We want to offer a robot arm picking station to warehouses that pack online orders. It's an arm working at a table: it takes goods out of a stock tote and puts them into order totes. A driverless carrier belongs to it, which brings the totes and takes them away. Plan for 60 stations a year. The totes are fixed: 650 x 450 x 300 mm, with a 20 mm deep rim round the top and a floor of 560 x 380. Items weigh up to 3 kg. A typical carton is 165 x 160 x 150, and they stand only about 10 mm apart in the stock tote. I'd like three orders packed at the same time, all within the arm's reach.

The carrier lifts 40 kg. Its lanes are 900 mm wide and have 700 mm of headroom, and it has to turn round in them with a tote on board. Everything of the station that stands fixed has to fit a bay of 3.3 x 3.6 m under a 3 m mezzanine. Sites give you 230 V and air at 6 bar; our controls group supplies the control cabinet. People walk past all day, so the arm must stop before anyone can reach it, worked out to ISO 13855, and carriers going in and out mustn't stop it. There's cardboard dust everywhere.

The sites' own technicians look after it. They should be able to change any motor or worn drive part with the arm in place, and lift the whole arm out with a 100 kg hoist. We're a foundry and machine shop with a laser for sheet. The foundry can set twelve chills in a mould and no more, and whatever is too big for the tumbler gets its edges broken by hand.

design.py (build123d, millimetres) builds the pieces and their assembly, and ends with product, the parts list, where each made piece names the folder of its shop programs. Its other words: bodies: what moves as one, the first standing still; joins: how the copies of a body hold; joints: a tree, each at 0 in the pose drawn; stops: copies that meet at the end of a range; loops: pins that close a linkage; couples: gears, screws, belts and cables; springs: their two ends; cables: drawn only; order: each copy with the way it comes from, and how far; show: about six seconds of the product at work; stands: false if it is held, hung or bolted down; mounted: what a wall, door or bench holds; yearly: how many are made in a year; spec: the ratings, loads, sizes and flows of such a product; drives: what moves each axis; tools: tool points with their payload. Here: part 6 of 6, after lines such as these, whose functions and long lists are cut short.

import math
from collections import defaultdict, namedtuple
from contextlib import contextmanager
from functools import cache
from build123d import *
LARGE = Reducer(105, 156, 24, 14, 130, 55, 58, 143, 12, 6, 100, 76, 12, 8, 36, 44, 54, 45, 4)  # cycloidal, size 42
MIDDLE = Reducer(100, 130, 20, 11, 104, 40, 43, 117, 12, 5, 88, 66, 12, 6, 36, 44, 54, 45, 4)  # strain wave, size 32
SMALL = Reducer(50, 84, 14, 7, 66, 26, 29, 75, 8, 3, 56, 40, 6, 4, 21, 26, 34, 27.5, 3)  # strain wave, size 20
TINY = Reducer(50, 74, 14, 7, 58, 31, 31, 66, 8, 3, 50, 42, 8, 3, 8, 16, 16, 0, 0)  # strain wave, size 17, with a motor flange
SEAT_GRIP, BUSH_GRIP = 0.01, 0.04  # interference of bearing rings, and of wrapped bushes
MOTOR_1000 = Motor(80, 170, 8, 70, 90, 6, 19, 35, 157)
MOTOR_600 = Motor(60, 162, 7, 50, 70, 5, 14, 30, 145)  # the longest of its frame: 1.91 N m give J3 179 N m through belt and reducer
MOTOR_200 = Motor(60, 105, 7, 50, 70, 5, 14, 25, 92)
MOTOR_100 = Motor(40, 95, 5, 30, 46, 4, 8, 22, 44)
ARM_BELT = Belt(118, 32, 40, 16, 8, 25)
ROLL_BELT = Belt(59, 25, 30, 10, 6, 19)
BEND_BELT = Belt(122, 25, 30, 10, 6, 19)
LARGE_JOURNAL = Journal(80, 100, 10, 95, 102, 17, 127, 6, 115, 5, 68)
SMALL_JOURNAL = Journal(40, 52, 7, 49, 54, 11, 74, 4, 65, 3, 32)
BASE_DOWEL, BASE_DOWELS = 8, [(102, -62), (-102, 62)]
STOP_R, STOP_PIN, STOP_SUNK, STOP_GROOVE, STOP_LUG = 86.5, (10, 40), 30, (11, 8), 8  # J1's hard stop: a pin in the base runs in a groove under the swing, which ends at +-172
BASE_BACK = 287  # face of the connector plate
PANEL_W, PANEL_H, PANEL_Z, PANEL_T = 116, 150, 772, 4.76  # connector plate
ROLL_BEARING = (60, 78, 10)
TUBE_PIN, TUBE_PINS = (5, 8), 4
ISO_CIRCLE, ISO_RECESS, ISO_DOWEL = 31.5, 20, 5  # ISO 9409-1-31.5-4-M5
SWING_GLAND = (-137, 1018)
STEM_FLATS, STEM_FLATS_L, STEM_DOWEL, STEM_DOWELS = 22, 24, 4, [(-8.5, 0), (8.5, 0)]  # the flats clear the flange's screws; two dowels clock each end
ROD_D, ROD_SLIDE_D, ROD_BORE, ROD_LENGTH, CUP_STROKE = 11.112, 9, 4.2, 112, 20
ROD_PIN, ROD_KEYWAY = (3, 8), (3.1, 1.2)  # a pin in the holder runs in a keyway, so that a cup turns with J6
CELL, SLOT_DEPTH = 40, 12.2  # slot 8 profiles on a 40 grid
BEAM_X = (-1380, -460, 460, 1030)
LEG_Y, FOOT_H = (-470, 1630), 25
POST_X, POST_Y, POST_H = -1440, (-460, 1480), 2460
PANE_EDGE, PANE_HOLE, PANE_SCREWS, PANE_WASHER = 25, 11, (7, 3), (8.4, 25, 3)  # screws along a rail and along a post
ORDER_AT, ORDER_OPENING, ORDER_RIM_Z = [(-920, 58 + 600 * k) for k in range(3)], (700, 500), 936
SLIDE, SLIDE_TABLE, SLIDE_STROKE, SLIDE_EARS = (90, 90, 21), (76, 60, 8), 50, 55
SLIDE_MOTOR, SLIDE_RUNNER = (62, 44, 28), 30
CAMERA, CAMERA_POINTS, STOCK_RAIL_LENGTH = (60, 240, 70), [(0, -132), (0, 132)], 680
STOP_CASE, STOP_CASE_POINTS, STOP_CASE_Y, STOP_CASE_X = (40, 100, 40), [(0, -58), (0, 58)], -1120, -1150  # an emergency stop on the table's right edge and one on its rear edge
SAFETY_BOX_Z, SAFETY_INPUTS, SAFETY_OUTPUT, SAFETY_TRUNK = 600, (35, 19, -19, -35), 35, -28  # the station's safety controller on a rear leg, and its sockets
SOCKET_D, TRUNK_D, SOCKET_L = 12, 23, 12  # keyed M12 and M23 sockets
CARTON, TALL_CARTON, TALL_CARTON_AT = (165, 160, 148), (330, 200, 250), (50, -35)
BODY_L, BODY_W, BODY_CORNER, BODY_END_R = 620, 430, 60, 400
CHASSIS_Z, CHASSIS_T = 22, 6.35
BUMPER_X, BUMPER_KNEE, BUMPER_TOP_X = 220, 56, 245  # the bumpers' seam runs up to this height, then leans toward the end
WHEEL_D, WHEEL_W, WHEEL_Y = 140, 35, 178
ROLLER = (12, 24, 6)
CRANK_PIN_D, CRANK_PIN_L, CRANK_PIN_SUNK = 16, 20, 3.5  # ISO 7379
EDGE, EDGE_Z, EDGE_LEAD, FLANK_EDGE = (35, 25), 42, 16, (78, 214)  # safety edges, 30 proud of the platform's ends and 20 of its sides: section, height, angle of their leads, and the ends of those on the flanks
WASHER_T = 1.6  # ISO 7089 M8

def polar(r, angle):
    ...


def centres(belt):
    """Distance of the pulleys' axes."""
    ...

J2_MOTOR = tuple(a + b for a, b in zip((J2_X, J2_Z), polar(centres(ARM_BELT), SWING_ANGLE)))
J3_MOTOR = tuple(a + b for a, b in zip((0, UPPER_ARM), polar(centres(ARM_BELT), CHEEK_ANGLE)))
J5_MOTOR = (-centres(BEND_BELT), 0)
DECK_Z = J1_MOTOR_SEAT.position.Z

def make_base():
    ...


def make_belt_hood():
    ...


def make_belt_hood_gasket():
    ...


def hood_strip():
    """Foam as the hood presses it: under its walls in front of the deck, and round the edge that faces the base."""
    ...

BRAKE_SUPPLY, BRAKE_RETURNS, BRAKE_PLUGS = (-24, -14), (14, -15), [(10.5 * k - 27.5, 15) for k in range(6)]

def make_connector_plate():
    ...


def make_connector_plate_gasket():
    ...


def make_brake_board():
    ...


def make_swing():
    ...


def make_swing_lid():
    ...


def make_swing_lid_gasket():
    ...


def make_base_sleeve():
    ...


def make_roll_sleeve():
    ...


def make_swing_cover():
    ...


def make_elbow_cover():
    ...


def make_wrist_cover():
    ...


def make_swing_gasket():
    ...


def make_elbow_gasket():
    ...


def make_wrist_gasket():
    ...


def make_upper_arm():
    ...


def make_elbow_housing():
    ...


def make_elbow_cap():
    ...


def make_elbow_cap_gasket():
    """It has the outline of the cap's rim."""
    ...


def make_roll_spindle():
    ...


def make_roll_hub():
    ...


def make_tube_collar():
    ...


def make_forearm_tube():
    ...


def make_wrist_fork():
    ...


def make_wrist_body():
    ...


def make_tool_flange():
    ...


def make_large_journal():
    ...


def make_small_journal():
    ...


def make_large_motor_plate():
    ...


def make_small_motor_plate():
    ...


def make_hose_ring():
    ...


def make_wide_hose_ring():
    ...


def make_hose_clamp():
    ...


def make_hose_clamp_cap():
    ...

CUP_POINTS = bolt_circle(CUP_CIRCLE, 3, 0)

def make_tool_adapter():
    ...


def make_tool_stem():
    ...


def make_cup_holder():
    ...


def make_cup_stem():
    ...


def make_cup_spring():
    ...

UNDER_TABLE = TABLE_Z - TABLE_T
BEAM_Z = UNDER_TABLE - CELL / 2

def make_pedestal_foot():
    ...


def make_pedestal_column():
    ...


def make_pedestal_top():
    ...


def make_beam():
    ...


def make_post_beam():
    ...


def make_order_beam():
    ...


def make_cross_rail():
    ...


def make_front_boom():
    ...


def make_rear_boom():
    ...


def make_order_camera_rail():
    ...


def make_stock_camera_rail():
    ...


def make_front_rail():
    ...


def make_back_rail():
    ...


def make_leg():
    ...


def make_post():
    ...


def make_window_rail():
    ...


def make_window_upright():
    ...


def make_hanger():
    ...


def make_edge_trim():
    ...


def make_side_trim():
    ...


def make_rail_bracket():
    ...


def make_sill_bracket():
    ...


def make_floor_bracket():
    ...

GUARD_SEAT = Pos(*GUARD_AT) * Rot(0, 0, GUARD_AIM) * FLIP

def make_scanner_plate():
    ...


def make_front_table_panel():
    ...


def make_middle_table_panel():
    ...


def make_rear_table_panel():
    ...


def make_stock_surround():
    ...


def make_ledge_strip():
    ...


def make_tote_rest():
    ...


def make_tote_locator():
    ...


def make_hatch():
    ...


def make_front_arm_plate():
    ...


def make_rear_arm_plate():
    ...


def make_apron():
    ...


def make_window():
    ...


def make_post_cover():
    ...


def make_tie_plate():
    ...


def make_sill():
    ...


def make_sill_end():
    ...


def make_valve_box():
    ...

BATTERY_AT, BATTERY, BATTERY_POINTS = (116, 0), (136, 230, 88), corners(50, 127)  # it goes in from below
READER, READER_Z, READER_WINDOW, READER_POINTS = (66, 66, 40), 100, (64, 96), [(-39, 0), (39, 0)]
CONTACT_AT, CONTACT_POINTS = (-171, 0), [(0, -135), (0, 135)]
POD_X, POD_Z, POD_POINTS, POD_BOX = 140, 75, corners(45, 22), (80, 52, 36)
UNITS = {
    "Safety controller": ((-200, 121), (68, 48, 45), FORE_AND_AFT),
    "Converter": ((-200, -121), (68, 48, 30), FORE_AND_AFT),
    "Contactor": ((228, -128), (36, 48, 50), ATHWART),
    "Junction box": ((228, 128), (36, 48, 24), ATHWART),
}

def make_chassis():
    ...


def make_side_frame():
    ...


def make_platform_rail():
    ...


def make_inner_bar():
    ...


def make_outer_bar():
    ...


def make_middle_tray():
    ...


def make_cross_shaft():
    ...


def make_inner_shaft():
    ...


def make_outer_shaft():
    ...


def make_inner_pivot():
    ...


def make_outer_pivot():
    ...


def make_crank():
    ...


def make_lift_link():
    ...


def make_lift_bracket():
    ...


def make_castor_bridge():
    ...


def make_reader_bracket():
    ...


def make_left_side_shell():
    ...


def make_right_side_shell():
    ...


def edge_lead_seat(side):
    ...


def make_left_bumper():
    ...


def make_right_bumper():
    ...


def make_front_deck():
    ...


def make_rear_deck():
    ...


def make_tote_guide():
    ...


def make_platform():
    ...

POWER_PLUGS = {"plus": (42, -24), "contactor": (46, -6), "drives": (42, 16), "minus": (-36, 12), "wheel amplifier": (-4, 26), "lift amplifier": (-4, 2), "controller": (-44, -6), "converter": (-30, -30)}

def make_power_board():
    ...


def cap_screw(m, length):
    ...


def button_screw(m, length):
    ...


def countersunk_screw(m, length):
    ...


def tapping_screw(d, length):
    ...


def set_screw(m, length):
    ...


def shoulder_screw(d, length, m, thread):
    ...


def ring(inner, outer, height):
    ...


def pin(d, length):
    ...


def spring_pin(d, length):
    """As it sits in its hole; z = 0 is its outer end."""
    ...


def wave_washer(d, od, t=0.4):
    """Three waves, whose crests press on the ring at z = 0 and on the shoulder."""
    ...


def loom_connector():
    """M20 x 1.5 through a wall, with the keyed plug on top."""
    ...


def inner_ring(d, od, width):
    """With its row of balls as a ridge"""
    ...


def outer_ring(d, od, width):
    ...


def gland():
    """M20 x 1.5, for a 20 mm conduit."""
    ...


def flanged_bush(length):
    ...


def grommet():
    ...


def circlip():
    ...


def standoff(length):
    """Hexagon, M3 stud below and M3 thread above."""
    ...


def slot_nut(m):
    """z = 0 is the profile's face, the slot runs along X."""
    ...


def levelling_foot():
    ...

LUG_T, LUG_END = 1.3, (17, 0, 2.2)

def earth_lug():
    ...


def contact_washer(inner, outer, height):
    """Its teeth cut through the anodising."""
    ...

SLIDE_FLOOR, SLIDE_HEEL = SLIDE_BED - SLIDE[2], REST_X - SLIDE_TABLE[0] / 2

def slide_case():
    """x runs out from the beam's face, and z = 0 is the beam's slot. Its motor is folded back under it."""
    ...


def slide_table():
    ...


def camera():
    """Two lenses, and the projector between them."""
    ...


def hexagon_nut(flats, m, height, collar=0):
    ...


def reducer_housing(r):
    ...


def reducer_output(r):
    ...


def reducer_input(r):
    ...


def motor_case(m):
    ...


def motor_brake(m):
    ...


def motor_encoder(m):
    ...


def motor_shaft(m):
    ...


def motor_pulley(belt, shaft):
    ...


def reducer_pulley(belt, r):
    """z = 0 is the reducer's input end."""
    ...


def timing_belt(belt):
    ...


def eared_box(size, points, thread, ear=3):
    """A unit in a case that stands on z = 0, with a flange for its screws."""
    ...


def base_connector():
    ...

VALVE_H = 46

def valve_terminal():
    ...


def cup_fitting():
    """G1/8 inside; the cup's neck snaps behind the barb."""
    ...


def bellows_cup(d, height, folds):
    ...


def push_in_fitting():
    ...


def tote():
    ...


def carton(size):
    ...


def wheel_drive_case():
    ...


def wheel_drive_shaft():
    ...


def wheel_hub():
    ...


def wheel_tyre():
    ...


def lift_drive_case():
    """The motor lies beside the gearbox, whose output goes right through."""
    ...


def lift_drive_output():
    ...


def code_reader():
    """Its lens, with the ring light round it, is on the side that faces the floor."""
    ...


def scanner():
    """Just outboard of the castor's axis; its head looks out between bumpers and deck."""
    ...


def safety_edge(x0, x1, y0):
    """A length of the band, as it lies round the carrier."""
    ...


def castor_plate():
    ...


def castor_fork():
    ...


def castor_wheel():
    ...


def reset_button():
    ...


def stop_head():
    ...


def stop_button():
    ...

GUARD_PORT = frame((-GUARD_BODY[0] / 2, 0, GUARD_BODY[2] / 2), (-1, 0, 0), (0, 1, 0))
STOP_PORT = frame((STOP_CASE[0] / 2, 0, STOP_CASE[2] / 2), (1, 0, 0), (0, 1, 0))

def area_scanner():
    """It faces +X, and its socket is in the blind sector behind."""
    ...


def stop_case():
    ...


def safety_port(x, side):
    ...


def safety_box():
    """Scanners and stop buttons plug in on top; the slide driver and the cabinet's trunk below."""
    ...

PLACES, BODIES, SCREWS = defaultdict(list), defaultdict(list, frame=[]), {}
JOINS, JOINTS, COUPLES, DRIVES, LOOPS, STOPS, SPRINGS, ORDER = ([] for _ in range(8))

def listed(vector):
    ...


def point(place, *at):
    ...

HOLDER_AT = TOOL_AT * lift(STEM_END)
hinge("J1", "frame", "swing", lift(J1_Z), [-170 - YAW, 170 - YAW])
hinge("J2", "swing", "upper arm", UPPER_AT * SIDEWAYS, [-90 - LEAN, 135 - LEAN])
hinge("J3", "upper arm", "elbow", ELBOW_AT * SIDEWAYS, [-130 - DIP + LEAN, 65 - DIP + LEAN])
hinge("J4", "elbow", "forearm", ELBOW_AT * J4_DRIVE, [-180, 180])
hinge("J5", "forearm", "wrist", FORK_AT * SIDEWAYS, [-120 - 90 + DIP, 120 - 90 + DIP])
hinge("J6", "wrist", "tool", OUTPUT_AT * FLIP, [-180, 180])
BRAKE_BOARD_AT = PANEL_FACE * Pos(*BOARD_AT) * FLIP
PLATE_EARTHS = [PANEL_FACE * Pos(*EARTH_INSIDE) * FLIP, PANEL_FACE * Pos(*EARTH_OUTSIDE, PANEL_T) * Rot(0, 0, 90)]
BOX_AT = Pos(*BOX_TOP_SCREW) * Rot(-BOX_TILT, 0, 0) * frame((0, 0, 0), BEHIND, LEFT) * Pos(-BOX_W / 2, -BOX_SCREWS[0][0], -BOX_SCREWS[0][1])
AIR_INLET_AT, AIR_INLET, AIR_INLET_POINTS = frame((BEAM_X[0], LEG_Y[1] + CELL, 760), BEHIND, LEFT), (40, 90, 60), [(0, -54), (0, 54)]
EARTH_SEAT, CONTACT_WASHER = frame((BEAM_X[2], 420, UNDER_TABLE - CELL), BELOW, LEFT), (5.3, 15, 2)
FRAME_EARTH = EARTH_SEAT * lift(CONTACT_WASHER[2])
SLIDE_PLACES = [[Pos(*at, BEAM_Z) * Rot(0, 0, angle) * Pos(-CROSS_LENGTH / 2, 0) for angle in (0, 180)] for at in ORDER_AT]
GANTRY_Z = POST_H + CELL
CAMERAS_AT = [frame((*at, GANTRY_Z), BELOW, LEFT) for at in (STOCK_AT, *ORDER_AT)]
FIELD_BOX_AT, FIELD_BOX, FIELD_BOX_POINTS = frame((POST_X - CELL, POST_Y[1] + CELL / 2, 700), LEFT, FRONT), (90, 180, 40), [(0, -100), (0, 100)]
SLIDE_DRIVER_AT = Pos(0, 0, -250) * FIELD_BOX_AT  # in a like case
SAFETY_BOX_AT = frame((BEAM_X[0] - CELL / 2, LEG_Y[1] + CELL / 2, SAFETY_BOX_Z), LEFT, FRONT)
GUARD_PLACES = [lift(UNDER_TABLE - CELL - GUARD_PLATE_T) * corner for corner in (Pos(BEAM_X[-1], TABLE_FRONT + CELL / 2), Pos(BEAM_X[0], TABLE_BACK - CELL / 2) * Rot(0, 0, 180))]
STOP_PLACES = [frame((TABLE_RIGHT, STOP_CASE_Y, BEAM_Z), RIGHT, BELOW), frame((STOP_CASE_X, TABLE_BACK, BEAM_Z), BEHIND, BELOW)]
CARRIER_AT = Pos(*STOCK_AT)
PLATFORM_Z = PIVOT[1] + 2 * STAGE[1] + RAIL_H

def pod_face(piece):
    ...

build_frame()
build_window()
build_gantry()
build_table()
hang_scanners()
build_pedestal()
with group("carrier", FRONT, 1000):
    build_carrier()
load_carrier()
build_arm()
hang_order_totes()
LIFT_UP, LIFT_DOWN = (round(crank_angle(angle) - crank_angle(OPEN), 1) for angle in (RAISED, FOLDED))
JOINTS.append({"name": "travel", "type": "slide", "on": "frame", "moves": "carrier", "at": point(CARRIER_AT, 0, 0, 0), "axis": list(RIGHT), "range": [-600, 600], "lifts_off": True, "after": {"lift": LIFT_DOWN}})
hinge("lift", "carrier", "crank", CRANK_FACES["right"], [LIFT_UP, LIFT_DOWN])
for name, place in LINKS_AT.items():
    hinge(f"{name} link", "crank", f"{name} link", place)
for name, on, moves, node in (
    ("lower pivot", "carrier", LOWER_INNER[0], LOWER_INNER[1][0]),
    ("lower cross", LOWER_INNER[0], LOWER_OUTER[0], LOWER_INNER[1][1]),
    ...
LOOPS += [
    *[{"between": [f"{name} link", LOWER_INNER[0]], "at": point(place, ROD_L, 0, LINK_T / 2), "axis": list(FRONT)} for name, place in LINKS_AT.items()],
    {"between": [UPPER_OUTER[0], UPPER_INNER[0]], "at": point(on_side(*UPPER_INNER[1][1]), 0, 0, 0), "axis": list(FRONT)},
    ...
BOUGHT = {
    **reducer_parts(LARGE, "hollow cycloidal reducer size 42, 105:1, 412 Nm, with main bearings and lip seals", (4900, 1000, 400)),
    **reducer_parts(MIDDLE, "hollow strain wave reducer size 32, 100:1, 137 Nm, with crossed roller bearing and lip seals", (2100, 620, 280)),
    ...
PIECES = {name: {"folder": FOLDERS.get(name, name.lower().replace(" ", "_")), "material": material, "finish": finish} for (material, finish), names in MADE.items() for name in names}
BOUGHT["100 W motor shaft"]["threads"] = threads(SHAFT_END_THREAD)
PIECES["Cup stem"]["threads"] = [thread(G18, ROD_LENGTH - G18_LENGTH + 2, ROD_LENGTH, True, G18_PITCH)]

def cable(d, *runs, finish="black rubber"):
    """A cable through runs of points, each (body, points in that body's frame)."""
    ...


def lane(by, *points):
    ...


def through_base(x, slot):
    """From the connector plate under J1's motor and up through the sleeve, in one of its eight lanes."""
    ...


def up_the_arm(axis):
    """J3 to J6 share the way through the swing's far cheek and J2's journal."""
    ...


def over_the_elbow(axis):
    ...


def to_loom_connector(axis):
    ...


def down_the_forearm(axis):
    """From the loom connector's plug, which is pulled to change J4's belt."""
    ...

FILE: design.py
def vacuum_line(k):
    """From the base's gland to the swing's; then, from the conduit's end, round the wrist to a cup."""
    u, v = polar(3.6, 120 * k)
    inside = through_base(u, k + 1)
    inside[0] = ("frame", (u, BASE_BACK + PANEL_T + 10, 746 + v), *lane((0, 2 * v, 2 * v), *inside[0][2:6]), *inside[0][6:])
    side, round_stem = ((22, 90), (4, 150), (-14, 210))[k]
    return [
        cable(6, *inside, ("swing", *lane((0, 2 * u, v), (-22, 0, 998), (-70, 0, 1001)), *lane((0, u, v), (-115, 0, 1017), (-147, 0, 1018)))),
        cable(
            6,
            ("forearm", *lane((0, u, v), (-128, 0, 113), (-100, 0, 105)), (-30, side + 8, 90), (40, side + 32, 74), (90, side + 60, 30), (120 + 4 * k, side + 78, -18)),
            ("wrist", (125, side + 80, 114 - 5 * k)),  # the bow is the slack for J5 and J6
            ("tool", (*polar(50, round_stem), -135)),
            (f"cup {k + 1}", (0, 0, -55), (0, 0, -10)),
        ),
    ]


def from_power_board(plug, lean=(0, 0)):
    """Off a plug or stud, and leaning the way that the lead goes."""
    u, v = POWER_PLUGS[plug]
    return [point(CARRIER_AT.inverse() * pod_face("Power board"), *at) for at in ((u, v, 13), (u + lean[0], v + lean[1], 29))]


def between_pods(side, z=118):
    """Over a wheel's hub, from the front pod to the rear one."""
    return [(100, side * 186, z - 6), (74, side * 173, z - 2), (0, side * 168, z), (-74, side * 173, z - 2), (-100, side * 184, 94)]


def over_hub(side):
    """Close over a wheel's gearbox, toward the rear."""
    return [(x, side * 168, z) for x, z in ((58, 50), (42, 74), (24, 99), (0, 105), (-24, 99), (-42, 74), (-60, 48))]


def under_pods(side, y, z, *places):
    """Along the chassis, between a side frame and its wheel."""
    return [(x, side * y, z) for x in places]


def from_button(end, side):
    return [(end * x, side * y, z) for x, y, z in ((252, 149.3, 80), (241, 146, 83))]


def from_edge(end, side):
    seat = edge_lead_seat(end * side)
    return [point(Rot(0, 0, 90 - 90 * end) * seat, 0, 0, depth) for depth in (0, -14)]


def on_carrier(d, *points):
    return cable(d, ("carrier", *points))


def laid(d, *points):
    """A lead that is tied along the frame in straight runs, with round bends."""
    points = [Vector(at) for at in points]
    ways = [(b - a).normalized() for a, b in zip(points, points[1:])]
    stations = [(points[0], ways[0])]
    for at, before, after in zip(points[1:], ways, ways[1:]):
        reach = 3.2 * d * math.tan(math.radians(before.get_angle(after)) / 2)
        stations += [(at - before * reach, before), (at + after * reach, after)]
    return {"d": d, "finish": "black rubber", "through": [["frame", listed(at), listed(heading)] for at, heading in [*stations, (points[-1], ways[-1])]]}


def camera_lead(k):
    """From a camera's side along the rails and the rear boom, and down the rear post to the field box."""
    x, y, _ = CAMERAS_AT[k].position
    rail, boom, flat, side = ORDER_AT[0][0], POST_Y[1] + 28 - 14 * k, GANTRY_Z + 4, x - CELL / 2 - 4
    z = flat + 7 * (3 - k) * (k > 0)
    start = [(x - CAMERA[0] / 2, y + 40, GANTRY_Z - 45), (x - 70, y + 40, GANTRY_Z - 45), (x - 70, y + 40, z), (side, y + 120, z)]
    if k:
        along = [(side, boom, z), *[(rail - 70, boom, z), (rail - 130, boom, flat)] * (z > flat)]
    else:
        along = [(side, POST_Y[0], flat), (rail + 130, POST_Y[0], flat), (rail + 60, POST_Y[0], flat + CELL), (rail, POST_Y[0], flat + CELL), (rail, boom, flat + CELL), (rail - 60, boom, flat + CELL), (rail - 130, boom, flat)]
    post = POST_X - CELL - FIELD_BOX[2] / 2
    return laid(6, *start, *along, (post, boom, flat), (post, boom, FIELD_BOX_AT.position.Z + FIELD_BOX[1] / 2))


def slide_lead(k, side):
    """From a slide's motor along the underside of its beam, and down the rear post to its own port on the driver."""
    place, back, lane_x = SLIDE_PLACES[k][side], SLIDE[0] - SLIDE_MOTOR[0], -CELL / 2 - 7 * (1 - k)
    start, (x, y, z) = (point(place, u, 0, SLIDE_FLOOR - SLIDE_MOTOR[2] + 8) for u in (back, lane_x))
    under, post, port = UNDER_TABLE - CELL - 3, POST_X - CELL - FIELD_BOX[2] / 2, SLIDE_DRIVER_AT.position.Z + 25 * (k - 1) * (1 - 2 * side)
    if side:
        turn = POST_Y[1] + 2 * CELL + 21 - 7 * k
        across_table = [(x, turn, under), (x - 60, turn, under), (x - 130, turn, UNDER_TABLE - 3), (-1230, turn, UNDER_TABLE - 3), (-1310, turn, 870), (post, turn, 870)]
    else:
        turn = POST_Y[1] - 2 * CELL - 24 + 7 * k
        across_table = [(x, turn - 90, under), (x, turn - 40, under - 12), (x, turn, under - 12), (post, turn, under - 12)]
    face = SLIDE_DRIVER_AT.position.Y + (side - 0.5) * FIELD_BOX[0]
    return laid(5, start, (x, y, z), (x, y + 70, under), *across_table, (post, turn, port), (post, face, port))


def socket_end(port):
    return point(port, 0, 0, SOCKET_L)


def safety_lead(k):
    """From the rear scanner, the front one, the right stop button or the rear one to its input: inside the right beam and behind the rear legs, clear of the field."""
    port = socket_end(SAFETY_BOX_AT * safety_port(SAFETY_INPUTS[k], 1))
    source = (GUARD_PLACES[1] * GUARD_SEAT * GUARD_PORT, GUARD_PLACES[0] * GUARD_SEAT * GUARD_PORT, *[place * STOP_PORT for place in STOP_PLACES])[k]
    start, (x, y, z) = socket_end(source), point(source, 0, 0, SOCKET_L + (40 if k < 2 else 22))
    if k == 0:
        return laid(6, start, (x, y, z), (x, port[1], z), (*port[:2], z), port)
    beam, rear, low = BEAM_X[-1] - CELL / 2 - 18 + 7 * k, LEG_Y[1] + CELL - 3 + 7 * k, UNDER_TABLE - CELL - 15
    along = [(beam, STOP_CASE_Y + 150, BEAM_Z), (beam, rear - 120, BEAM_Z), (beam, rear - 60, low), (beam, rear, low)]
    to_rear = {1: [(beam, y + x - beam, z), *along], 2: [(x, y, z), (beam, y, z), *along], 3: [(x, y, z), (x, rear, z), (x - 80, rear, low)]}[k]
    return laid(6, start, *to_rear, (port[0], rear, low), (port[0], rear, low - 50), (*port[:2], low - 120), port)


def torque_off_lead():
    """From the station's safety controller to the underside of the slide driver."""
    start, end = socket_end(SAFETY_BOX_AT * safety_port(SAFETY_OUTPUT, -1)), point(SLIDE_DRIVER_AT, -25, -FIELD_BOX[1] / 2, 20)
    low = end[2] - 50
    return laid(6, start, (*start[:2], low), (end[0], start[1], low), (*end[:2], low), end)


def earth_lead(lug, *points):
    return cable(3.5, ("frame", point(lug, *LUG_END), *points), finish="#9bb81e plastic")


def brake_lead(d, plug, x):
    """From a plug of the brake board to the back of a base connector."""
    board = [point(BRAKE_BOARD_AT, *plug, z) for z in (11, 22)]
    return cable(d, ("frame", *board, (x, BASE_BACK - 26, 772), (x, BASE_BACK - 19, 758), (x, BASE_BACK + PANEL_T - 12, 755)))


# The arm's controller stands in a cabinet of its own, with the drives, the brake outputs and their two-channel inputs for protective stop and emergency stop.
#   Each motor has a loom of thin-wall ETFE single cores in a braid, whose contacts are clicked into their plugs after threading. Those of J5 and J6 part at the loom connector in the elbow.
#   230 V, 3 phases, 16 A, from its six drives: base connectors, then four cores in each loom (0.75 mm2 to J1 and J2, 6 A rated, 15 A peak; 0.5 mm2 to J3, 4.2 A, 11 A; 0.34 mm2 to J4 to J6, 2 A, 5 A).
#   24 V, 3 A, from its brake supply: base connectors, brake board (fuse, and a plug and diode for each brake), a pair in each loom. Each brake returns to its own drive's output, which releases it alone.
#   5 V, 1 A, from its encoder inputs: base connectors, a screened pair in each loom.
#   24 V, 0.3 A, from its valve outputs: base connector, a lead beside the vacuum lines, the valve terminal and its vacuum switches.
#   Earth: base connectors, the connector plate and from it the table; each link by the earth core of the motor that is screwed to it.
#   24 V, 12 A, and Ethernet, from the cabinet: field box, then a lead to each camera (4 x 25 W) and one to the slide driver (6 x 24 W).
#   Each slide has its own output and end switch inputs on that driver, and its own lead. A tote's two slides are drawn back only when its camera has seen a carrier lift it off them;
#   without power, or with a broken lead, they stay where they are.
#   24 V, 2 A, from the cabinet, by a trunk to its M23 socket: the station's safety controller, then a lead to each area scanner (2 x 8 W) and to each of the station's stop buttons.
#   Both outputs of each scanner and both contacts of each button reach it on two channels. Through the trunk, a scanner opens the arm's protective stop input and a button its emergency stop input:
#   the drives brake the arm, then their torque is taken off and the brakes close. A lead of its own takes the torque off the slide driver. The vacuum stays on, so nothing is dropped.
#   After any stop it waits for the reset button, which has its own case on a wall, outside the field and in sight of the table.
#   Air at 6 bar from the plant: air inlet, valve terminal, whose three vacuum lines run through the conduits and the base to the cups.
# The carrier:
#   48 V, 40 A (80 A for 10 s, fused at 60 A), from the battery, which the contacts under the chassis charge: 10 mm2 leads to the power board's studs, and from there through the contactor.
#   Behind the contactor, each by a 30 A fuse, an XT60 plug and 2 x 4 mm2: wheel amplifier (29 A from the bus at peak) and lift amplifier (26 A). A resistor round the contactor precharges them.
#   Each amplifier feeds its motors and brakes and reads their encoders through one loom each.
#   48 V, 2 A fuse: controller and code reader, and with the CAN lead both amplifiers' logic.
#   24 V, 1.6 A, from the converter, behind a 1 A fuse: safety controller, and from it the scanners, the contactor's coil and the stop circuits; those at the front through the junction box.
#   Both contacts of each stop button, the safety edges (each end's in series with the two on its flanks) and the scanners reach the safety controller on two channels. It takes the torque off both amplifiers, which closes the brakes, and drops the contactor.
#   It watches the contactor's mirror contact, and after a stop button or an edge it waits for a reset button.
CABLES = [
    cable(7, ("frame", *through_base(24, 0)[0][1:7], (24, 80, 690), (10, 72, 712), (0, 105, 717), (0, centres(ARM_BELT) - 40, DECK_Z - MOTOR_1000.socket))),
    cable(7, *through_base(31, 0), ("swing", (16, 4, 1000), (42, 6, 1025), (44, -18, 1048), (18, -32, 1053), (J2_MOTOR[0] + 40, -32, J2_MOTOR[1]))),
    cable(6, *up_the_arm(3), ("upper arm", (-20, -38, 285), (J3_MOTOR[0] - 2, -46, J3_MOTOR[1] - 30))),
    cable(6, *over_the_elbow(4), ("elbow", (14, -68, -18), (27, -48, -34), (30, -30, -38.6))),
    *[cable(6, *to_loom_connector(axis)) for axis in (5, 6)],
    cable(6, *down_the_forearm(5), ("forearm", (-335, -12, -3), (-300, -32, 0), (J5_MOTOR[0] - 30, -39, 0))),
    cable(6, *down_the_forearm(6), ("forearm", (-330, -4, 10), (-272, -12, 39), (-210, -22, 40), (-160, -46, 18), (-105, -62, 3), (-50, -71, 0), (-16, -71, 0), (-1, -54, 0)), ("wrist", (0, -24, 0))),
    brake_lead(3, BRAKE_SUPPLY, 35),
    *[brake_lead(3, (BRAKE_RETURNS[0] + along, BRAKE_RETURNS[1]), x) for along, x in ((2.5, 38), (10, -34))],
    *[brake_lead(2.5, plug, x) for plug, x in zip(BRAKE_PLUGS, (31, 27, 23, -24, -31, -38))],
    cable(
        20,
        ("frame", point(BOX_AT, 0, 40, VALVE_H), point(BOX_AT, 0, 75, 95), (-1235, -690, 780), (-1235, -600, 905), (-1235, -510, 924), (-1200, -410, 890), (-900, -340, 780)),
        ("frame", (-450, -250, 746), (-330, -50, 746), (-300, 300, 746), (-120, 450, 746), (0, 380, 746), (0, BASE_BACK + PANEL_T + 10, 746)),
    ),
    cable(
        10,
        ("frame", point(BOX_AT, 60, -40, VALVE_H), point(BOX_AT, 70, -70, 100), (-1400, -735, 400), (-1432, -810, 450), (-1425, -825, 600), (-1416, -842, 820), (-1370, -845, 885)),
        ("frame", (-1310, -760, 920), (-1305, -510, 924), (-1320, -350, 905), (-1345, -150, 890), (-1345, 200, 890), (-1345, 1400, 890), (-1340, 1620, 890), (-1355, 1700, 865), point(AIR_INLET_AT, 0, AIR_INLET[1] / 2, 35)),
    ),
    cable(3.5, ("frame", (2.8, BASE_BACK + 14, 750.8), (2.8, BASE_BACK - 6, 750.8), (10, BASE_BACK - 24, 750), (24, BASE_BACK - 22, 748), (28, BASE_BACK + PANEL_T - 12, 746))),  # to the valves
    *[earth_lead(PLATE_EARTHS[0], *points) for points in (((-32, 274, 722), (-35, 270, 729), (-31, BASE_BACK + PANEL_T - 12, 734)), ((-28, 272, 716), (-10, 262, 714), (24, 266, 724), (31, BASE_BACK + PANEL_T - 12, 734)))],
    earth_lead(PLATE_EARTHS[1], (10, 305, 815), (120, 380, 860), (380, 420, 895), point(FRAME_EARTH, *LUG_END)),
    cable(
        20,
        ("swing", (SWING_GLAND[0] - 10, 0, SWING_GLAND[1]), (-175, -5, 1020), (-225, -60, 1035), (-215, -150, 1075), (-150, -185, 1130), (-90, -120, 1190), (-60, -50, 1215)),  # slack for J2, and through the two rings for J3 and J4
        ("upper arm", (-139, -18, 60), (-137, 0, 235), (-137, 0, 295), (-158, 0, 430)),
        ("elbow", (-156, 0, -65), (-165, 0, 48), (-128, 0, 128), (-62, 0, 159), (-18, 0, 161), (140, 0, 174), (300, 0, 170)),
        ("forearm", (-300, 0, 124), (-200, 0, 114), (-165, 0, 113), (-126, 0, 113)),  # held in the hose clamp
    ),
    *[line for k in range(3) for line in vacuum_line(k)],
    *[camera_lead(k) for k in range(len(CAMERAS_AT))],
    *[slide_lead(k, side) for k in range(len(ORDER_AT)) for side in (0, 1)],
    laid(8, point(FIELD_BOX_AT, -25, -FIELD_BOX[1] / 2, 20), point(SLIDE_DRIVER_AT, -25, FIELD_BOX[1] / 2, 20)),
    *[safety_lead(k) for k in range(len(SAFETY_INPUTS))],
    torque_off_lead(),
    # the carrier's power
    on_carrier(7, (70, -115, 98), (64, -134, 100), (63, -157, 100), (73, -180, 93), (93, -196, 71), (140, -202, 56), *from_power_board("plus", (-12, 0))[::-1]),
    on_carrier(7, (76, -115, 104), (68, -134, 107), (65, -157, 109), (72, -180, 106), *from_power_board("minus", (-14, 7))[::-1]),
    on_carrier(7, *from_power_board("contactor", (10, -4)), (212, -186, 60), (222, -170, 56), (222, -152, 56)),
    on_carrier(7, *from_power_board("drives", (12, -4)), (214, -188, 79), (232, -172, 68), (234, -152, 66)),
    on_carrier(9, *from_power_board("wheel amplifier", (14, 0)), (180, -194, 108), (207, -172, 104), (213, -135, 100), (213, 0, 100), (213, 135, 100), (208, 168, 98), (196, 180, 94), (180, 180, 90)),
    on_carrier(
        9, *from_power_board("lift amplifier", (-6, -12)), (112, -190, 48), (88, -180, 35), *under_pods(-1, 168.5, 34.5, 55, 0, -100, -170), (-205, -178, 42), (-222, -184, 66), (-219, -174, 85),
        (-216, -155, 87), (-226, -125, 88), (-229, -70, 89), (-229, 0, 89), (-229, 70, 89), (-226, 125, 88), (-217, 155, 87.5), (-208, 178, 86), (-194, 184, 85), (-180, 184, 85),
    ),
    on_carrier(6, (*CONTACT_AT, CHASSIS_Z), (-167, -3, 33), (-150, -20, 34), (-120, -44, 32.5), (-80, -52, 32.5), (0, -52, 32.5), (26, -52, 33), (BATTERY_AT[0] - BATTERY[0] / 2, -52, 36)),
    on_carrier(4, *from_power_board("controller", (-2, 8)), (88, -192, 104), *between_pods(-1, 122)[1:]),
    on_carrier(
        4, *from_power_board("converter", (-10, -2)), (78, -182, 44), *over_hub(-1), *under_pods(-1, 168, 42, -100, -170), (-196, -174, 52), (-206, -176, 78), (-208, -168, 91), (-208, -150, 92), (-206, -134, 82), (-204, -128, 58.35),
    ),
    on_carrier(4, (-222, -110, 58.35), (-222, -104, 78), (-220, -86, 96), (-226, -66, 99), (-229, 0, 99), (-229, 70, 99), (-228, 95, 98), (-224, 104, 86), (-224, 105, 73.35)),
    # its motors
    on_carrier(8, (100, 186, 92), (78, 177, 104), (61, 154, 109), (57, 130, 113), (52, 104, 116), (36, 85, 116), (12, 80, 116)),
    on_carrier(8, (100, 176, 82), (80, 176, 92), (66, 166, 100), (63, 152, 101), (65, 132, 107), (66, 108, 113), (64, 60, 112), (62, -30, 112), (56, -58, 114), (38, -77, 116), (12, -80, 116)),
    on_carrier(9, (-100, 184, 86), (-80, 179, 97), (-63, 160, 105), (-67, 141, 105), (-88, 131, 104), (-120, 138, 104), (-150, 140, 104), (-172, 130, 104)),  # along the side frame, outside the crank pin's sweep
    # its signals
    on_carrier(4, (-180, -180, 92), (-200, -179, 95), (-213, -168, 98), (-215, -150, 98), (-227, -120, 103), (-229, -70, 106), (-229, 0, 106), (-229, 70, 106), (-227, 120, 103), (-216, 150, 98), (-212, 168, 98), (-200, 177, 96), (-180, 177, 95)),
    on_carrier(4, (108, 186, 101), *between_pods(1, 122)),
    on_carrier(4, (-18, -READER[1] / 2, 108), (-19, -46, 109), (-22, -64, 114), (-26, -110, 114), (-44, -132, 113), (-60, -146, 107), (-64, -162, 104), (-78, -178, 94), (-100, -186, 76)),
    # its stop circuit: torque off to each amplifier, the trunk to the front, and a lead to each device
    on_carrier(4, (-196, 132, 73.35), (-200, 134, 84), (-207, 146, 90), (-207, 162, 89), (-198, 171, 80), (-180, 171, 72)),
    on_carrier(4, (-100, 172, 56), (-84, 170, 50), *over_hub(1)[::-1], (84, 170, 50), (100, 172, 56)),
    on_carrier(7, (-234, 132, 56), (-248, 138, 54), (-253, 154, 48), (-240, 168, 38), *under_pods(1, 168, 34, -200, -100, 0, 100, 190), (214, 168, 38), (222, 152, 42)),
    on_carrier(4, (220, 112, 52.35), (218, 108, 72), (222, 85, 90), (224, 40, 92), (224, -60, 92), (224, -100, 94), (224, -116, 90), (224, -120, 78.35)),
    on_carrier(4, *from_button(1, -1), (232, -134, 94), (231, -100, 102), (231, 0, 102), (231, 80, 100), (229, 106, 78), (228, 112, 52.35)),
    on_carrier(4, *from_button(1, 1), (232, 143, 74), (230, 142, 52.35)),
    on_carrier(4, *from_edge(1, 1), (262, 112, 43), (246, 118, 42)),
    on_carrier(4, (262, 28, 100), (262, 50, 100), (254, 90, 88), (240, 114, 70), (238, 118, 52.35)),
    on_carrier(4, *from_button(-1, 1), (-232, 140, 82), (-228, 136, 73.35)),
    on_carrier(4, *from_button(-1, -1), (-236, -134, 96), (-235, -100, 110), (-231, -60, 113), (-231, 0, 113), (-231, 60, 113), (-236, 100, 106), (-236, 116, 88), (-230, 118, 73.35)),
    *[on_carrier(4, *[(end * x, side * (BODY_W + EDGE[0]) / 2, EDGE_Z) for x in (FLANK_EDGE[1], BUMPER_X + 2)]) for end in (1, -1) for side in (1, -1)],
    on_carrier(4, *from_edge(-1, 1), (-258, 108, 46), (-234, 110, 50)),
    on_carrier(4, (-262, 28, 100), (-262, 50, 100), (-260, 90, 86), (-250, 116, 66), (-234, 120, 62)),
]


def rolled(mm):
    return round(math.degrees(mm / (WHEEL_D / 2)))


def copies(piece, shape):
    return [place * shape for place in PLACES[piece]]


if __name__ == "__main__":
    assembly = Compound(children=[
        *copies("Base", make_base()),  # Base

        *copies("Swing", make_swing()),  # Swing
        *copies("Upper arm", make_upper_arm()),  # Upper arm
        *copies("Elbow housing", make_elbow_housing()),  # Elbow housing
        *copies("Wrist fork", make_wrist_fork()),  # Wrist fork
        *copies("Wrist body", make_wrist_body()),  # Wrist body
        *copies("Swing cover", make_swing_cover()),  # Swing cover
        *copies("Elbow cover", make_elbow_cover()),  # Elbow cover
        *copies("Wrist cover", make_wrist_cover()),  # Wrist cover
        *copies("Base sleeve", make_base_sleeve()),  # Base sleeve
        *copies("Roll sleeve", make_roll_sleeve()),  # Roll sleeve
        *copies("Roll spindle", make_roll_spindle()),  # Roll spindle
        *copies("Front collar", make_tube_collar()),  # Front collar
        *copies("Large journal", make_large_journal()),  # Large journal
        *copies("Small journal", make_small_journal()),  # Small journal
        *copies("Inner bar", make_inner_bar()),  # Inner bar
        *copies("Outer bar", make_outer_bar()),  # Outer bar
        *copies("Roll hub", make_roll_hub()),  # Roll hub
        *copies("Rear collar", make_tube_collar()),  # Rear collar
        *copies("Forearm tube", make_forearm_tube()),  # Forearm tube
        *copies("Tool adapter", make_tool_adapter()),  # Tool adapter
        *copies("Lift bracket", make_lift_bracket()),  # Lift bracket
        *copies("Lift link", make_lift_link()),  # Lift link
        *copies("Rail bracket", make_rail_bracket()),  # Rail bracket
        *copies("Floor bracket", make_floor_bracket()),  # Floor bracket
        *copies("Sill bracket", make_sill_bracket()),  # Sill bracket
        *copies("Scanner plate", make_scanner_plate()),  # Scanner plate
        *copies("Tool stem", make_tool_stem()),  # Tool stem
        *copies("Side frame", make_side_frame()),  # Side frame
        *copies("Platform rail", make_platform_rail()),  # Platform rail
        *copies("Crank", make_crank()),  # Crank
        *copies("Beam", make_beam()),  # Beam
        *copies("Post beam", make_post_beam()),  # Post beam
        *copies("Order beam", make_order_beam()),  # Order beam
        *copies("Cross rail", make_cross_rail()),  # Cross rail
        *copies("Front boom", make_front_boom()),  # Front boom
        *copies("Rear boom", make_rear_boom()),  # Rear boom
        *copies("Order camera rail", make_order_camera_rail()),  # Order camera rail
        *copies("Stock camera rail", make_stock_camera_rail()),  # Stock camera rail
        *copies("Front rail", make_front_rail()),  # Front rail
        *copies("Back rail", make_back_rail()),  # Back rail
        *copies("Leg", make_leg()),  # Leg
        *copies("Post", make_post()),  # Post
        *copies("Window rail", make_window_rail()),  # Window rail
        *copies("Window upright", make_window_upright()),  # Window upright
        *copies("Hanger", make_hanger()),  # Hanger
        *copies("Front table panel", make_front_table_panel()),  # Front table panel
        *copies("Middle table panel", make_middle_table_panel()),  # Middle table panel
        *copies("Rear table panel", make_rear_table_panel()),  # Rear table panel
        *copies("Sill", make_sill()),  # Sill
        *copies("Sill end", make_sill_end()),  # Sill end
        *copies("Post cover", make_post_cover()),  # Post cover
        *copies("Tie plate", make_tie_plate()),  # Tie plate
        *copies("Valve box", make_valve_box()),  # Valve box
        *copies("Chassis", make_chassis()),  # Chassis
        *copies("Platform", make_platform()),  # Platform
        *copies("Swing lid", make_swing_lid()),  # Swing lid
        *copies("Connector plate", make_connector_plate()),  # Connector plate
        *copies("Front arm plate", make_front_arm_plate()),  # Front arm plate
        *copies("Rear arm plate", make_rear_arm_plate()),  # Rear arm plate
        *copies("Middle tray", make_middle_tray()),  # Middle tray
        *copies("Hatch", make_hatch()),  # Hatch
        *copies("Apron", make_apron()),  # Apron
        *copies("Pedestal foot", make_pedestal_foot()),  # Pedestal foot
        *copies("Pedestal column", make_pedestal_column()),  # Pedestal column
        *copies("Pedestal top", make_pedestal_top()),  # Pedestal top
        *copies("Large motor plate", make_large_motor_plate()),  # Large motor plate
        *copies("Small motor plate", make_small_motor_plate()),  # Small motor plate
        *copies("Castor bridge", make_castor_bridge()),  # Castor bridge
        *copies("Reader bracket", make_reader_bracket()),  # Reader bracket
        *copies("Tote locator", make_tote_locator()),  # Tote locator
        *copies("Stock surround", make_stock_surround()),  # Stock surround
        *copies("Tote rest", make_tote_rest()),  # Tote rest
        *copies("Ledge strip", make_ledge_strip()),  # Ledge strip
        *copies("Tool flange", make_tool_flange()),  # Tool flange
        *copies("Cup stem", make_cup_stem()),  # Cup stem
        *copies("Cross shaft", make_cross_shaft()),  # Cross shaft
        *copies("Inner shaft", make_inner_shaft()),  # Inner shaft
        *copies("Outer shaft", make_outer_shaft()),  # Outer shaft
        *copies("Inner pivot", make_inner_pivot()),  # Inner pivot
        *copies("Outer pivot", make_outer_pivot()),  # Outer pivot
        *copies("Cup spring", make_cup_spring()),  # Cup spring
        *copies("Cup holder", make_cup_holder()),  # Cup holder
        *copies("Edge trim", make_edge_trim()),  # Edge trim
        *copies("Side trim", make_side_trim()),  # Side trim
        *copies("Window", make_window()),  # Window
        *copies("Swing gasket", make_swing_gasket()),  # Swing gasket
        *copies("Elbow gasket", make_elbow_gasket()),  # Elbow gasket
        *copies("Wrist gasket", make_wrist_gasket()),  # Wrist gasket
        *copies("Belt hood gasket", make_belt_hood_gasket()),  # Belt hood gasket
        *copies("Connector plate gasket", make_connector_plate_gasket()),  # Connector plate gasket
        *copies("Swing lid gasket", make_swing_lid_gasket()),  # Swing lid gasket
        *copies("Elbow cap gasket", make_elbow_cap_gasket()),  # Elbow cap gasket
        *copies("Elbow cap", make_elbow_cap()),  # Elbow cap
        *copies("Belt hood", make_belt_hood()),  # Belt hood
        *copies("Left side shell", make_left_side_shell()),  # Left side shell
        *copies("Right side shell", make_right_side_shell()),  # Right side shell
        *copies("Front deck", make_front_deck()),  # Front deck
        *copies("Rear deck", make_rear_deck()),  # Rear deck
        *copies("Hose ring", make_hose_ring()),  # Hose ring
        *copies("Wide hose ring", make_wide_hose_ring()),  # Wide hose ring
        *copies("Hose clamp", make_hose_clamp()),  # Hose clamp
        *copies("Hose clamp cap", make_hose_clamp_cap()),  # Hose clamp cap
        *copies("Left bumper", make_left_bumper()),  # Left bumper
        *copies("Right bumper", make_right_bumper()),  # Right bumper
        *copies("Tote guide", make_tote_guide()),  # Tote guide
        *copies("Brake board", make_brake_board()),  # Brake board
        *copies("Power board", make_power_board()),  # Power board
        *copies("Large reducer housing", reducer_housing(LARGE)),  # Large reducer housing
        *copies("Large reducer output", reducer_output(LARGE)),  # Large reducer output
        *copies("Large reducer input", reducer_input(LARGE)),  # Large reducer input
        *copies("Elbow reducer housing", reducer_housing(MIDDLE)),  # Elbow reducer housing
        *copies("Elbow reducer output", reducer_output(MIDDLE)),  # Elbow reducer output
        *copies("Elbow reducer input", reducer_input(MIDDLE)),  # Elbow reducer input
        *copies("Wrist reducer housing", reducer_housing(SMALL)),  # Wrist reducer housing
        *copies("Wrist reducer output", reducer_output(SMALL)),  # Wrist reducer output
        *copies("Wrist reducer input", reducer_input(SMALL)),  # Wrist reducer input
        *copies("Flange reducer housing", reducer_housing(TINY)),  # Flange reducer housing
        *copies("Flange reducer output", reducer_output(TINY)),  # Flange reducer output
        *copies("Flange reducer input", reducer_input(TINY)),  # Flange reducer input
        *copies("1 kW motor", motor_case(MOTOR_1000)),  # 1 kW motor
        *copies("1 kW motor brake", motor_brake(MOTOR_1000)),  # 1 kW motor brake
        *copies("1 kW motor encoder", motor_encoder(MOTOR_1000)),  # 1 kW motor encoder
        *copies("1 kW motor shaft", motor_shaft(MOTOR_1000)),  # 1 kW motor shaft
        *copies("600 W motor", motor_case(MOTOR_600)),  # 600 W motor
        *copies("600 W motor brake", motor_brake(MOTOR_600)),  # 600 W motor brake
        *copies("600 W motor encoder", motor_encoder(MOTOR_600)),  # 600 W motor encoder
        *copies("600 W motor shaft", motor_shaft(MOTOR_600)),  # 600 W motor shaft
        *copies("200 W motor", motor_case(MOTOR_200)),  # 200 W motor
        *copies("200 W motor brake", motor_brake(MOTOR_200)),  # 200 W motor brake
        *copies("200 W motor encoder", motor_encoder(MOTOR_200)),  # 200 W motor encoder
        *copies("200 W motor shaft", motor_shaft(MOTOR_200)),  # 200 W motor shaft
        *copies("100 W motor", motor_case(MOTOR_100)),  # 100 W motor
        *copies("100 W motor brake", motor_brake(MOTOR_100)),  # 100 W motor brake
        *copies("100 W motor encoder", motor_encoder(MOTOR_100)),  # 100 W motor encoder
        *copies("100 W motor shaft", motor_shaft(MOTOR_100)),  # 100 W motor shaft
        *copies("1 kW motor pulley", motor_pulley(ARM_BELT, 19)),  # 1 kW motor pulley
        *copies("600 W motor pulley", motor_pulley(ARM_BELT, 14)),  # 600 W motor pulley
        *copies("200 W motor pulley", motor_pulley(ROLL_BELT, 14)),  # 200 W motor pulley
        *copies("Large reducer pulley", reducer_pulley(ARM_BELT, LARGE)),  # Large reducer pulley
        *copies("Small reducer pulley", reducer_pulley(ROLL_BELT, SMALL)),  # Small reducer pulley
        *copies("Arm belt", timing_belt(ARM_BELT)),  # Arm belt
        *copies("Roll belt", timing_belt(ROLL_BELT)),  # Roll belt
        *copies("Bend belt", timing_belt(BEND_BELT)),  # Bend belt
        *copies("Large bearing inner ring", inner_ring(*LARGE_JOURNAL[:3])),  # Large bearing inner ring
        *copies("Large bearing outer ring", outer_ring(*LARGE_JOURNAL[:3])),  # Large bearing outer ring
        *copies("Small bearing inner ring", inner_ring(*SMALL_JOURNAL[:3])),  # Small bearing inner ring
        *copies("Small bearing outer ring", outer_ring(*SMALL_JOURNAL[:3])),  # Small bearing outer ring
        *copies("Roll bearing inner ring", inner_ring(*ROLL_BEARING)),  # Roll bearing inner ring
        *copies("Roll bearing outer ring", outer_ring(*ROLL_BEARING)),  # Roll bearing outer ring
        *copies("Scissor bearing inner ring", inner_ring(*ROLLER)),  # Scissor bearing inner ring
        *copies("Scissor bearing outer ring", outer_ring(*ROLLER)),  # Scissor bearing outer ring
        *copies("Large wave washer", wave_washer(*LARGE_JOURNAL[:2])),  # Large wave washer
        *copies("Small wave washer", wave_washer(*SMALL_JOURNAL[:2])),  # Small wave washer
        *copies("Roll wave washer", wave_washer(*ROLL_BEARING[:2])),  # Roll wave washer
        *copies("Loom connector", loom_connector()),  # Loom connector
        *copies("Base connector", base_connector()),  # Base connector
        *copies("Conduit gland", gland()),  # Conduit gland
        *copies("Standoff", standoff(8)),  # Standoff
        *copies("Washer", ring(8.4, 16, WASHER_T)),  # Washer
        *copies("Hood strip", hood_strip()),  # Hood strip
        *copies("Dowel", pin(ISO_DOWEL, 10)),  # Dowel
        *copies("Stem dowel", pin(STEM_DOWEL, 12)),  # Stem dowel
        *copies("Base dowel", pin(BASE_DOWEL, 20)),  # Base dowel
        *copies("Stop pin", pin(*STOP_PIN)),  # Stop pin
        *copies("Tube pin", spring_pin(*TUBE_PIN)),  # Tube pin
        *copies("Stem pin", spring_pin(*ROD_PIN)),  # Stem pin
        *copies("Lock nut", hexagon_nut(8, 5, 4.7, 1.5)),  # Lock nut
        *copies("Foot nut", hexagon_nut(13, 8, 4)),  # Foot nut
        *copies("Swivel screw", shoulder_screw(8, 20, 6, 11)),  # Swivel screw
        *copies("Crank pin", shoulder_screw(CRANK_PIN_D, CRANK_PIN_L, 12, 18)),  # Crank pin
        *copies("Push-in fitting", push_in_fitting()),  # Push-in fitting
        *copies("Cup fitting", cup_fitting()),  # Cup fitting
        *copies("Large cup", bellows_cup(50, 34, 1)),  # Large cup
        *copies("Small cup", bellows_cup(40, 34, 2)),  # Small cup
        *copies("Slot nut M5", slot_nut(5)),  # Slot nut M5
        *copies("Slot nut M8", slot_nut(8)),  # Slot nut M8
        *copies("Levelling foot", levelling_foot()),  # Levelling foot
        *copies("Pane washer", ring(*PANE_WASHER)),  # Pane washer
        *copies("Earth lug", earth_lug()),  # Earth lug
        *copies("Contact washer", contact_washer(*CONTACT_WASHER)),  # Contact washer
        *copies("Rest slide", slide_case()),  # Rest slide
        *copies("Rest slide table", slide_table()),  # Rest slide table
        *copies("Camera", camera()),  # Camera
        *copies("Field box", eared_box(FIELD_BOX, FIELD_BOX_POINTS, 5)),  # Field box
        *copies("Slide driver", eared_box(FIELD_BOX, FIELD_BOX_POINTS, 5)),  # Slide driver
        *copies("Area scanner", area_scanner()),  # Area scanner
        *copies("Station stop button", stop_case()),  # Station stop button
        *copies("Station stop button head", stop_head()),  # Station stop button head
        *copies("Station safety controller", safety_box()),  # Station safety controller
        *copies("Air inlet", eared_box(AIR_INLET, AIR_INLET_POINTS, 5)),  # Air inlet
        *copies("Valve terminal", valve_terminal()),  # Valve terminal
        *copies("Tote", tote()),  # Tote
        *copies("Carton", carton(CARTON)),  # Carton
        *copies("Tall carton", carton(TALL_CARTON)),  # Tall carton
        *copies("Wheel drive", wheel_drive_case()),  # Wheel drive
        *copies("Wheel drive shaft", wheel_drive_shaft()),  # Wheel drive shaft
        *copies("Wheel hub", wheel_hub()),  # Wheel hub
        *copies("Wheel tyre", wheel_tyre()),  # Wheel tyre
        *copies("Lift drive", lift_drive_case()),  # Lift drive
        *copies("Lift drive output", lift_drive_output()),  # Lift drive output
        *copies("Castor plate", castor_plate()),  # Castor plate
        *copies("Castor fork", castor_fork()),  # Castor fork
        *copies("Castor wheel", castor_wheel()),  # Castor wheel
        *copies("Sprung castor plate", castor_plate()),  # Sprung castor plate
        *copies("Sprung castor fork", castor_fork()),  # Sprung castor fork
        *copies("Sprung castor wheel", castor_wheel()),  # Sprung castor wheel
        *copies("Flanged bush", flanged_bush(12)),  # Flanged bush
        *copies("Pivot bush", flanged_bush(9)),  # Pivot bush
        *copies("Link bush", ring(16, 18 + BUSH_GRIP, 15)),  # Link bush
        *copies("Grommet", grommet()),  # Grommet
        *copies("Circlip", circlip()),  # Circlip
        *copies("Battery", eared_box(BATTERY, BATTERY_POINTS, 5)),  # Battery
        *copies("Code reader", code_reader()),  # Code reader
        *copies("Safety controller", eared_box(*UNITS["Safety controller"][1:], 4)),  # Safety controller
        *copies("Converter", eared_box(*UNITS["Converter"][1:], 4)),  # Converter
        *copies("Contactor", eared_box(*UNITS["Contactor"][1:], 4)),  # Contactor
        *copies("Junction box", eared_box(*UNITS["Junction box"][1:], 4)),  # Junction box
        *copies("Charging contacts", eared_box((30, 200, 8), CONTACT_POINTS, 4)),  # Charging contacts
        *copies("Wheel amplifier", eared_box(POD_BOX, POD_POINTS, 3)),  # Wheel amplifier
        *copies("Lift amplifier", eared_box(POD_BOX, POD_POINTS, 3)),  # Lift amplifier
        *copies("Carrier controller", eared_box(POD_BOX, POD_POINTS, 3)),  # Carrier controller
        *copies("Ring nut", hexagon_nut(27, 22, 5)),  # Ring nut
        *copies("Stop button", stop_button()),  # Stop button
        *copies("Stop button head", stop_head()),  # Stop button head
        *copies("Reset button", reset_button()),  # Reset button
        *copies("Laser scanner", scanner()),  # Laser scanner
        *copies("Safety edge", safety_edge(BUMPER_X + 2, BODY_L, -BODY_W)),  # Safety edge
        *copies("Flank safety edge", safety_edge(*FLANK_EDGE, 0)),  # Flank safety edge
        *copies("Countersunk screw M8x50", countersunk_screw(8, 50)),  # Countersunk screw M8x50
        *copies("Button screw M5x14", button_screw(5, 14)),  # Button screw M5x14
        *copies("Button screw M5x10", button_screw(5, 10)),  # Button screw M5x10
        *copies("Cap screw M5x16", cap_screw(5, 16)),  # Cap screw M5x16
        *copies("Button screw M5x12", button_screw(5, 12)),  # Button screw M5x12
        *copies("Button screw M4x10", button_screw(4, 10)),  # Button screw M4x10
        *copies("Countersunk screw M8x40", countersunk_screw(8, 40)),  # Countersunk screw M8x40
        *copies("Countersunk screw M4x10", countersunk_screw(4, 10)),  # Countersunk screw M4x10
        *copies("Countersunk screw M5x16", countersunk_screw(5, 16)),  # Countersunk screw M5x16
        *copies("Button screw M5x16", button_screw(5, 16)),  # Button screw M5x16
        *copies("Button screw M8x20", button_screw(8, 20)),  # Button screw M8x20
        *copies("Button screw M6x20", button_screw(6, 20)),  # Button screw M6x20
        *copies("Button screw M4x6", button_screw(4, 6)),  # Button screw M4x6
        *copies("Button screw M5x8", button_screw(5, 8)),  # Button screw M5x8
        *copies("Cap screw M8x25", cap_screw(8, 25)),  # Cap screw M8x25
        *copies("Countersunk screw M6x16", countersunk_screw(6, 16)),  # Countersunk screw M6x16
        *copies("Button screw M4x8", button_screw(4, 8)),  # Button screw M4x8
        *copies("Cap screw M5x20", cap_screw(5, 20)),  # Cap screw M5x20
        *copies("Cap screw M3x10", cap_screw(3, 10)),  # Cap screw M3x10
        *copies("Button screw M3x6", button_screw(3, 6)),  # Button screw M3x6
        *copies("Cap screw M4x8", cap_screw(4, 8)),  # Cap screw M4x8
        *copies("Tapping screw 3.5x13", tapping_screw(3.5, 13)),  # Tapping screw 3.5x13
        *copies("Tapping screw 3.5x16", tapping_screw(3.5, 16)),  # Tapping screw 3.5x16
        *copies("Cap screw M4x16", cap_screw(4, 16)),  # Cap screw M4x16
        *copies("Cap screw M6x25", cap_screw(6, 25)),  # Cap screw M6x25
        *copies("Cap screw M6x14", cap_screw(6, 14)),  # Cap screw M6x14
        *copies("Set screw M4x5", set_screw(4, 5)),  # Set screw M4x5
        *copies("Cap screw M6x16", cap_screw(6, 16)),  # Cap screw M6x16
        *copies("Cap screw M4x14", cap_screw(4, 14)),  # Cap screw M4x14
        *copies("Button screw M5x6", button_screw(5, 6)),  # Button screw M5x6
        *copies("Button screw M4x12", button_screw(4, 12)),  # Button screw M4x12
        *copies("Cap screw M6x20", cap_screw(6, 20)),  # Cap screw M6x20
        *copies("Cap screw M5x12", cap_screw(5, 12)),  # Cap screw M5x12
        *copies("Cap screw M4x12", cap_screw(4, 12)),  # Cap screw M4x12
        *copies("Cap screw M3x12", cap_screw(3, 12)),  # Cap screw M3x12
        *copies("Cap screw M6x45", cap_screw(6, 45)),  # Cap screw M6x45
        *copies("Cap screw M3x8", cap_screw(3, 8)),  # Cap screw M3x8
        *copies("Cap screw M8x30", cap_screw(8, 30)),  # Cap screw M8x30
        *copies("Cap screw M8x40", cap_screw(8, 40)),  # Cap screw M8x40
        *copies("Cap screw M12x35", cap_screw(12, 35)),  # Cap screw M12x35
    ])

product = {
    "name": "With tote carrier",
    "yearly": 60,
    "pieces": {**PIECES, **BOUGHT, **{piece: {"bought": standard} for piece, standard in SCREWS.items()}},
    "bodies": dict(BODIES),
    "joins": JOINS,
    "joints": JOINTS,
    "stops": STOPS,
    "loops": LOOPS,
    "couples": COUPLES,
    "springs": SPRINGS,
    "drives": DRIVES,
    # 3 kg is the heaviest item at the cups; the bare arm takes 7 kg at its flange.
    "tools": [{"on": "Tool flange-1", "at": point(HOLDER_AT, 0, 0, 150), "payload_kg": 3}, {"on": "Platform-1", "at": point(CARRIER_AT, 0, 0, PLATFORM_Z + 200), "payload_kg": 40}],
    "cables": CABLES,
    "order": ORDER,
    "spec": {
        "grams": 500000,
        "volts": 230,
        "flows": [{"of": "air", "bar": 0.6, "in": point(HOLDER_AT, *at, ROD_LENGTH + 30), "out": point(HOLDER_AT, *at, -10), "bore": 2.4} for at in CUP_POINTS],  # 0.6 bar under the room's pressure
    },
    "show": [
        {"move": {"J1": 18.7, "J2": 0.5, "J3": -3.8, "J5": 3.3, "J6": -40}, "seconds": 0.8},
        {"move": {"J2": 5.25, "J3": 2.85, "J5": -8.1}, "seconds": 0.7},
        {"move": {"J2": 5.62, "J3": 3.14, "J5": -8.76, "cup 1": 8.5, "cup 2": 8.5, "cup 3": 8.5}, "seconds": 0.3},
        {"move": {"J2": 5.25, "J3": 2.85, "J5": -8.1, "cup 1": 0, "cup 2": 0, "cup 3": 0}, "seconds": 0.2},
        {"move": {"J2": -2, "J3": -7, "J5": 9}, "seconds": 0.6},
        {"move": {"J1": -70, "J2": 2, "J3": -14, "J4": 18, "J5": 0, "J6": 40}, "seconds": 0.8},
        {"move": {"J1": -104.2, "J2": 26.5, "J3": -38.5, "J4": 0, "J5": 12, "J6": 90, "lift": LIFT_DOWN / 2}, "seconds": 0.7},
        {"move": {"J2": 30.6, "J3": -28.5, "J5": -2.1, "lift": LIFT_DOWN}, "seconds": 0.7},
        {"move": {"J2": 26.5, "J3": -38.5, "J5": 12, "travel": 100, "left wheel": rolled(100), "right wheel": rolled(100)}, "seconds": 0.4},
        {"move": {"J1": -70, "J2": 2, "J3": -14, "J5": 12, "travel": 300, "left wheel": rolled(300), "right wheel": rolled(300)}, "seconds": 0.7},
        {"move": {"J1": 0, "J2": 0, "J3": -6, "J5": 6, "J6": 0, "travel": 600, "left wheel": rolled(600), "right wheel": rolled(600)}, "seconds": 0.9},
    ],
    "stands": False,
    "mounted": ["Pedestal foot-1", "Floor bracket-1", "Floor bracket-2"],
}
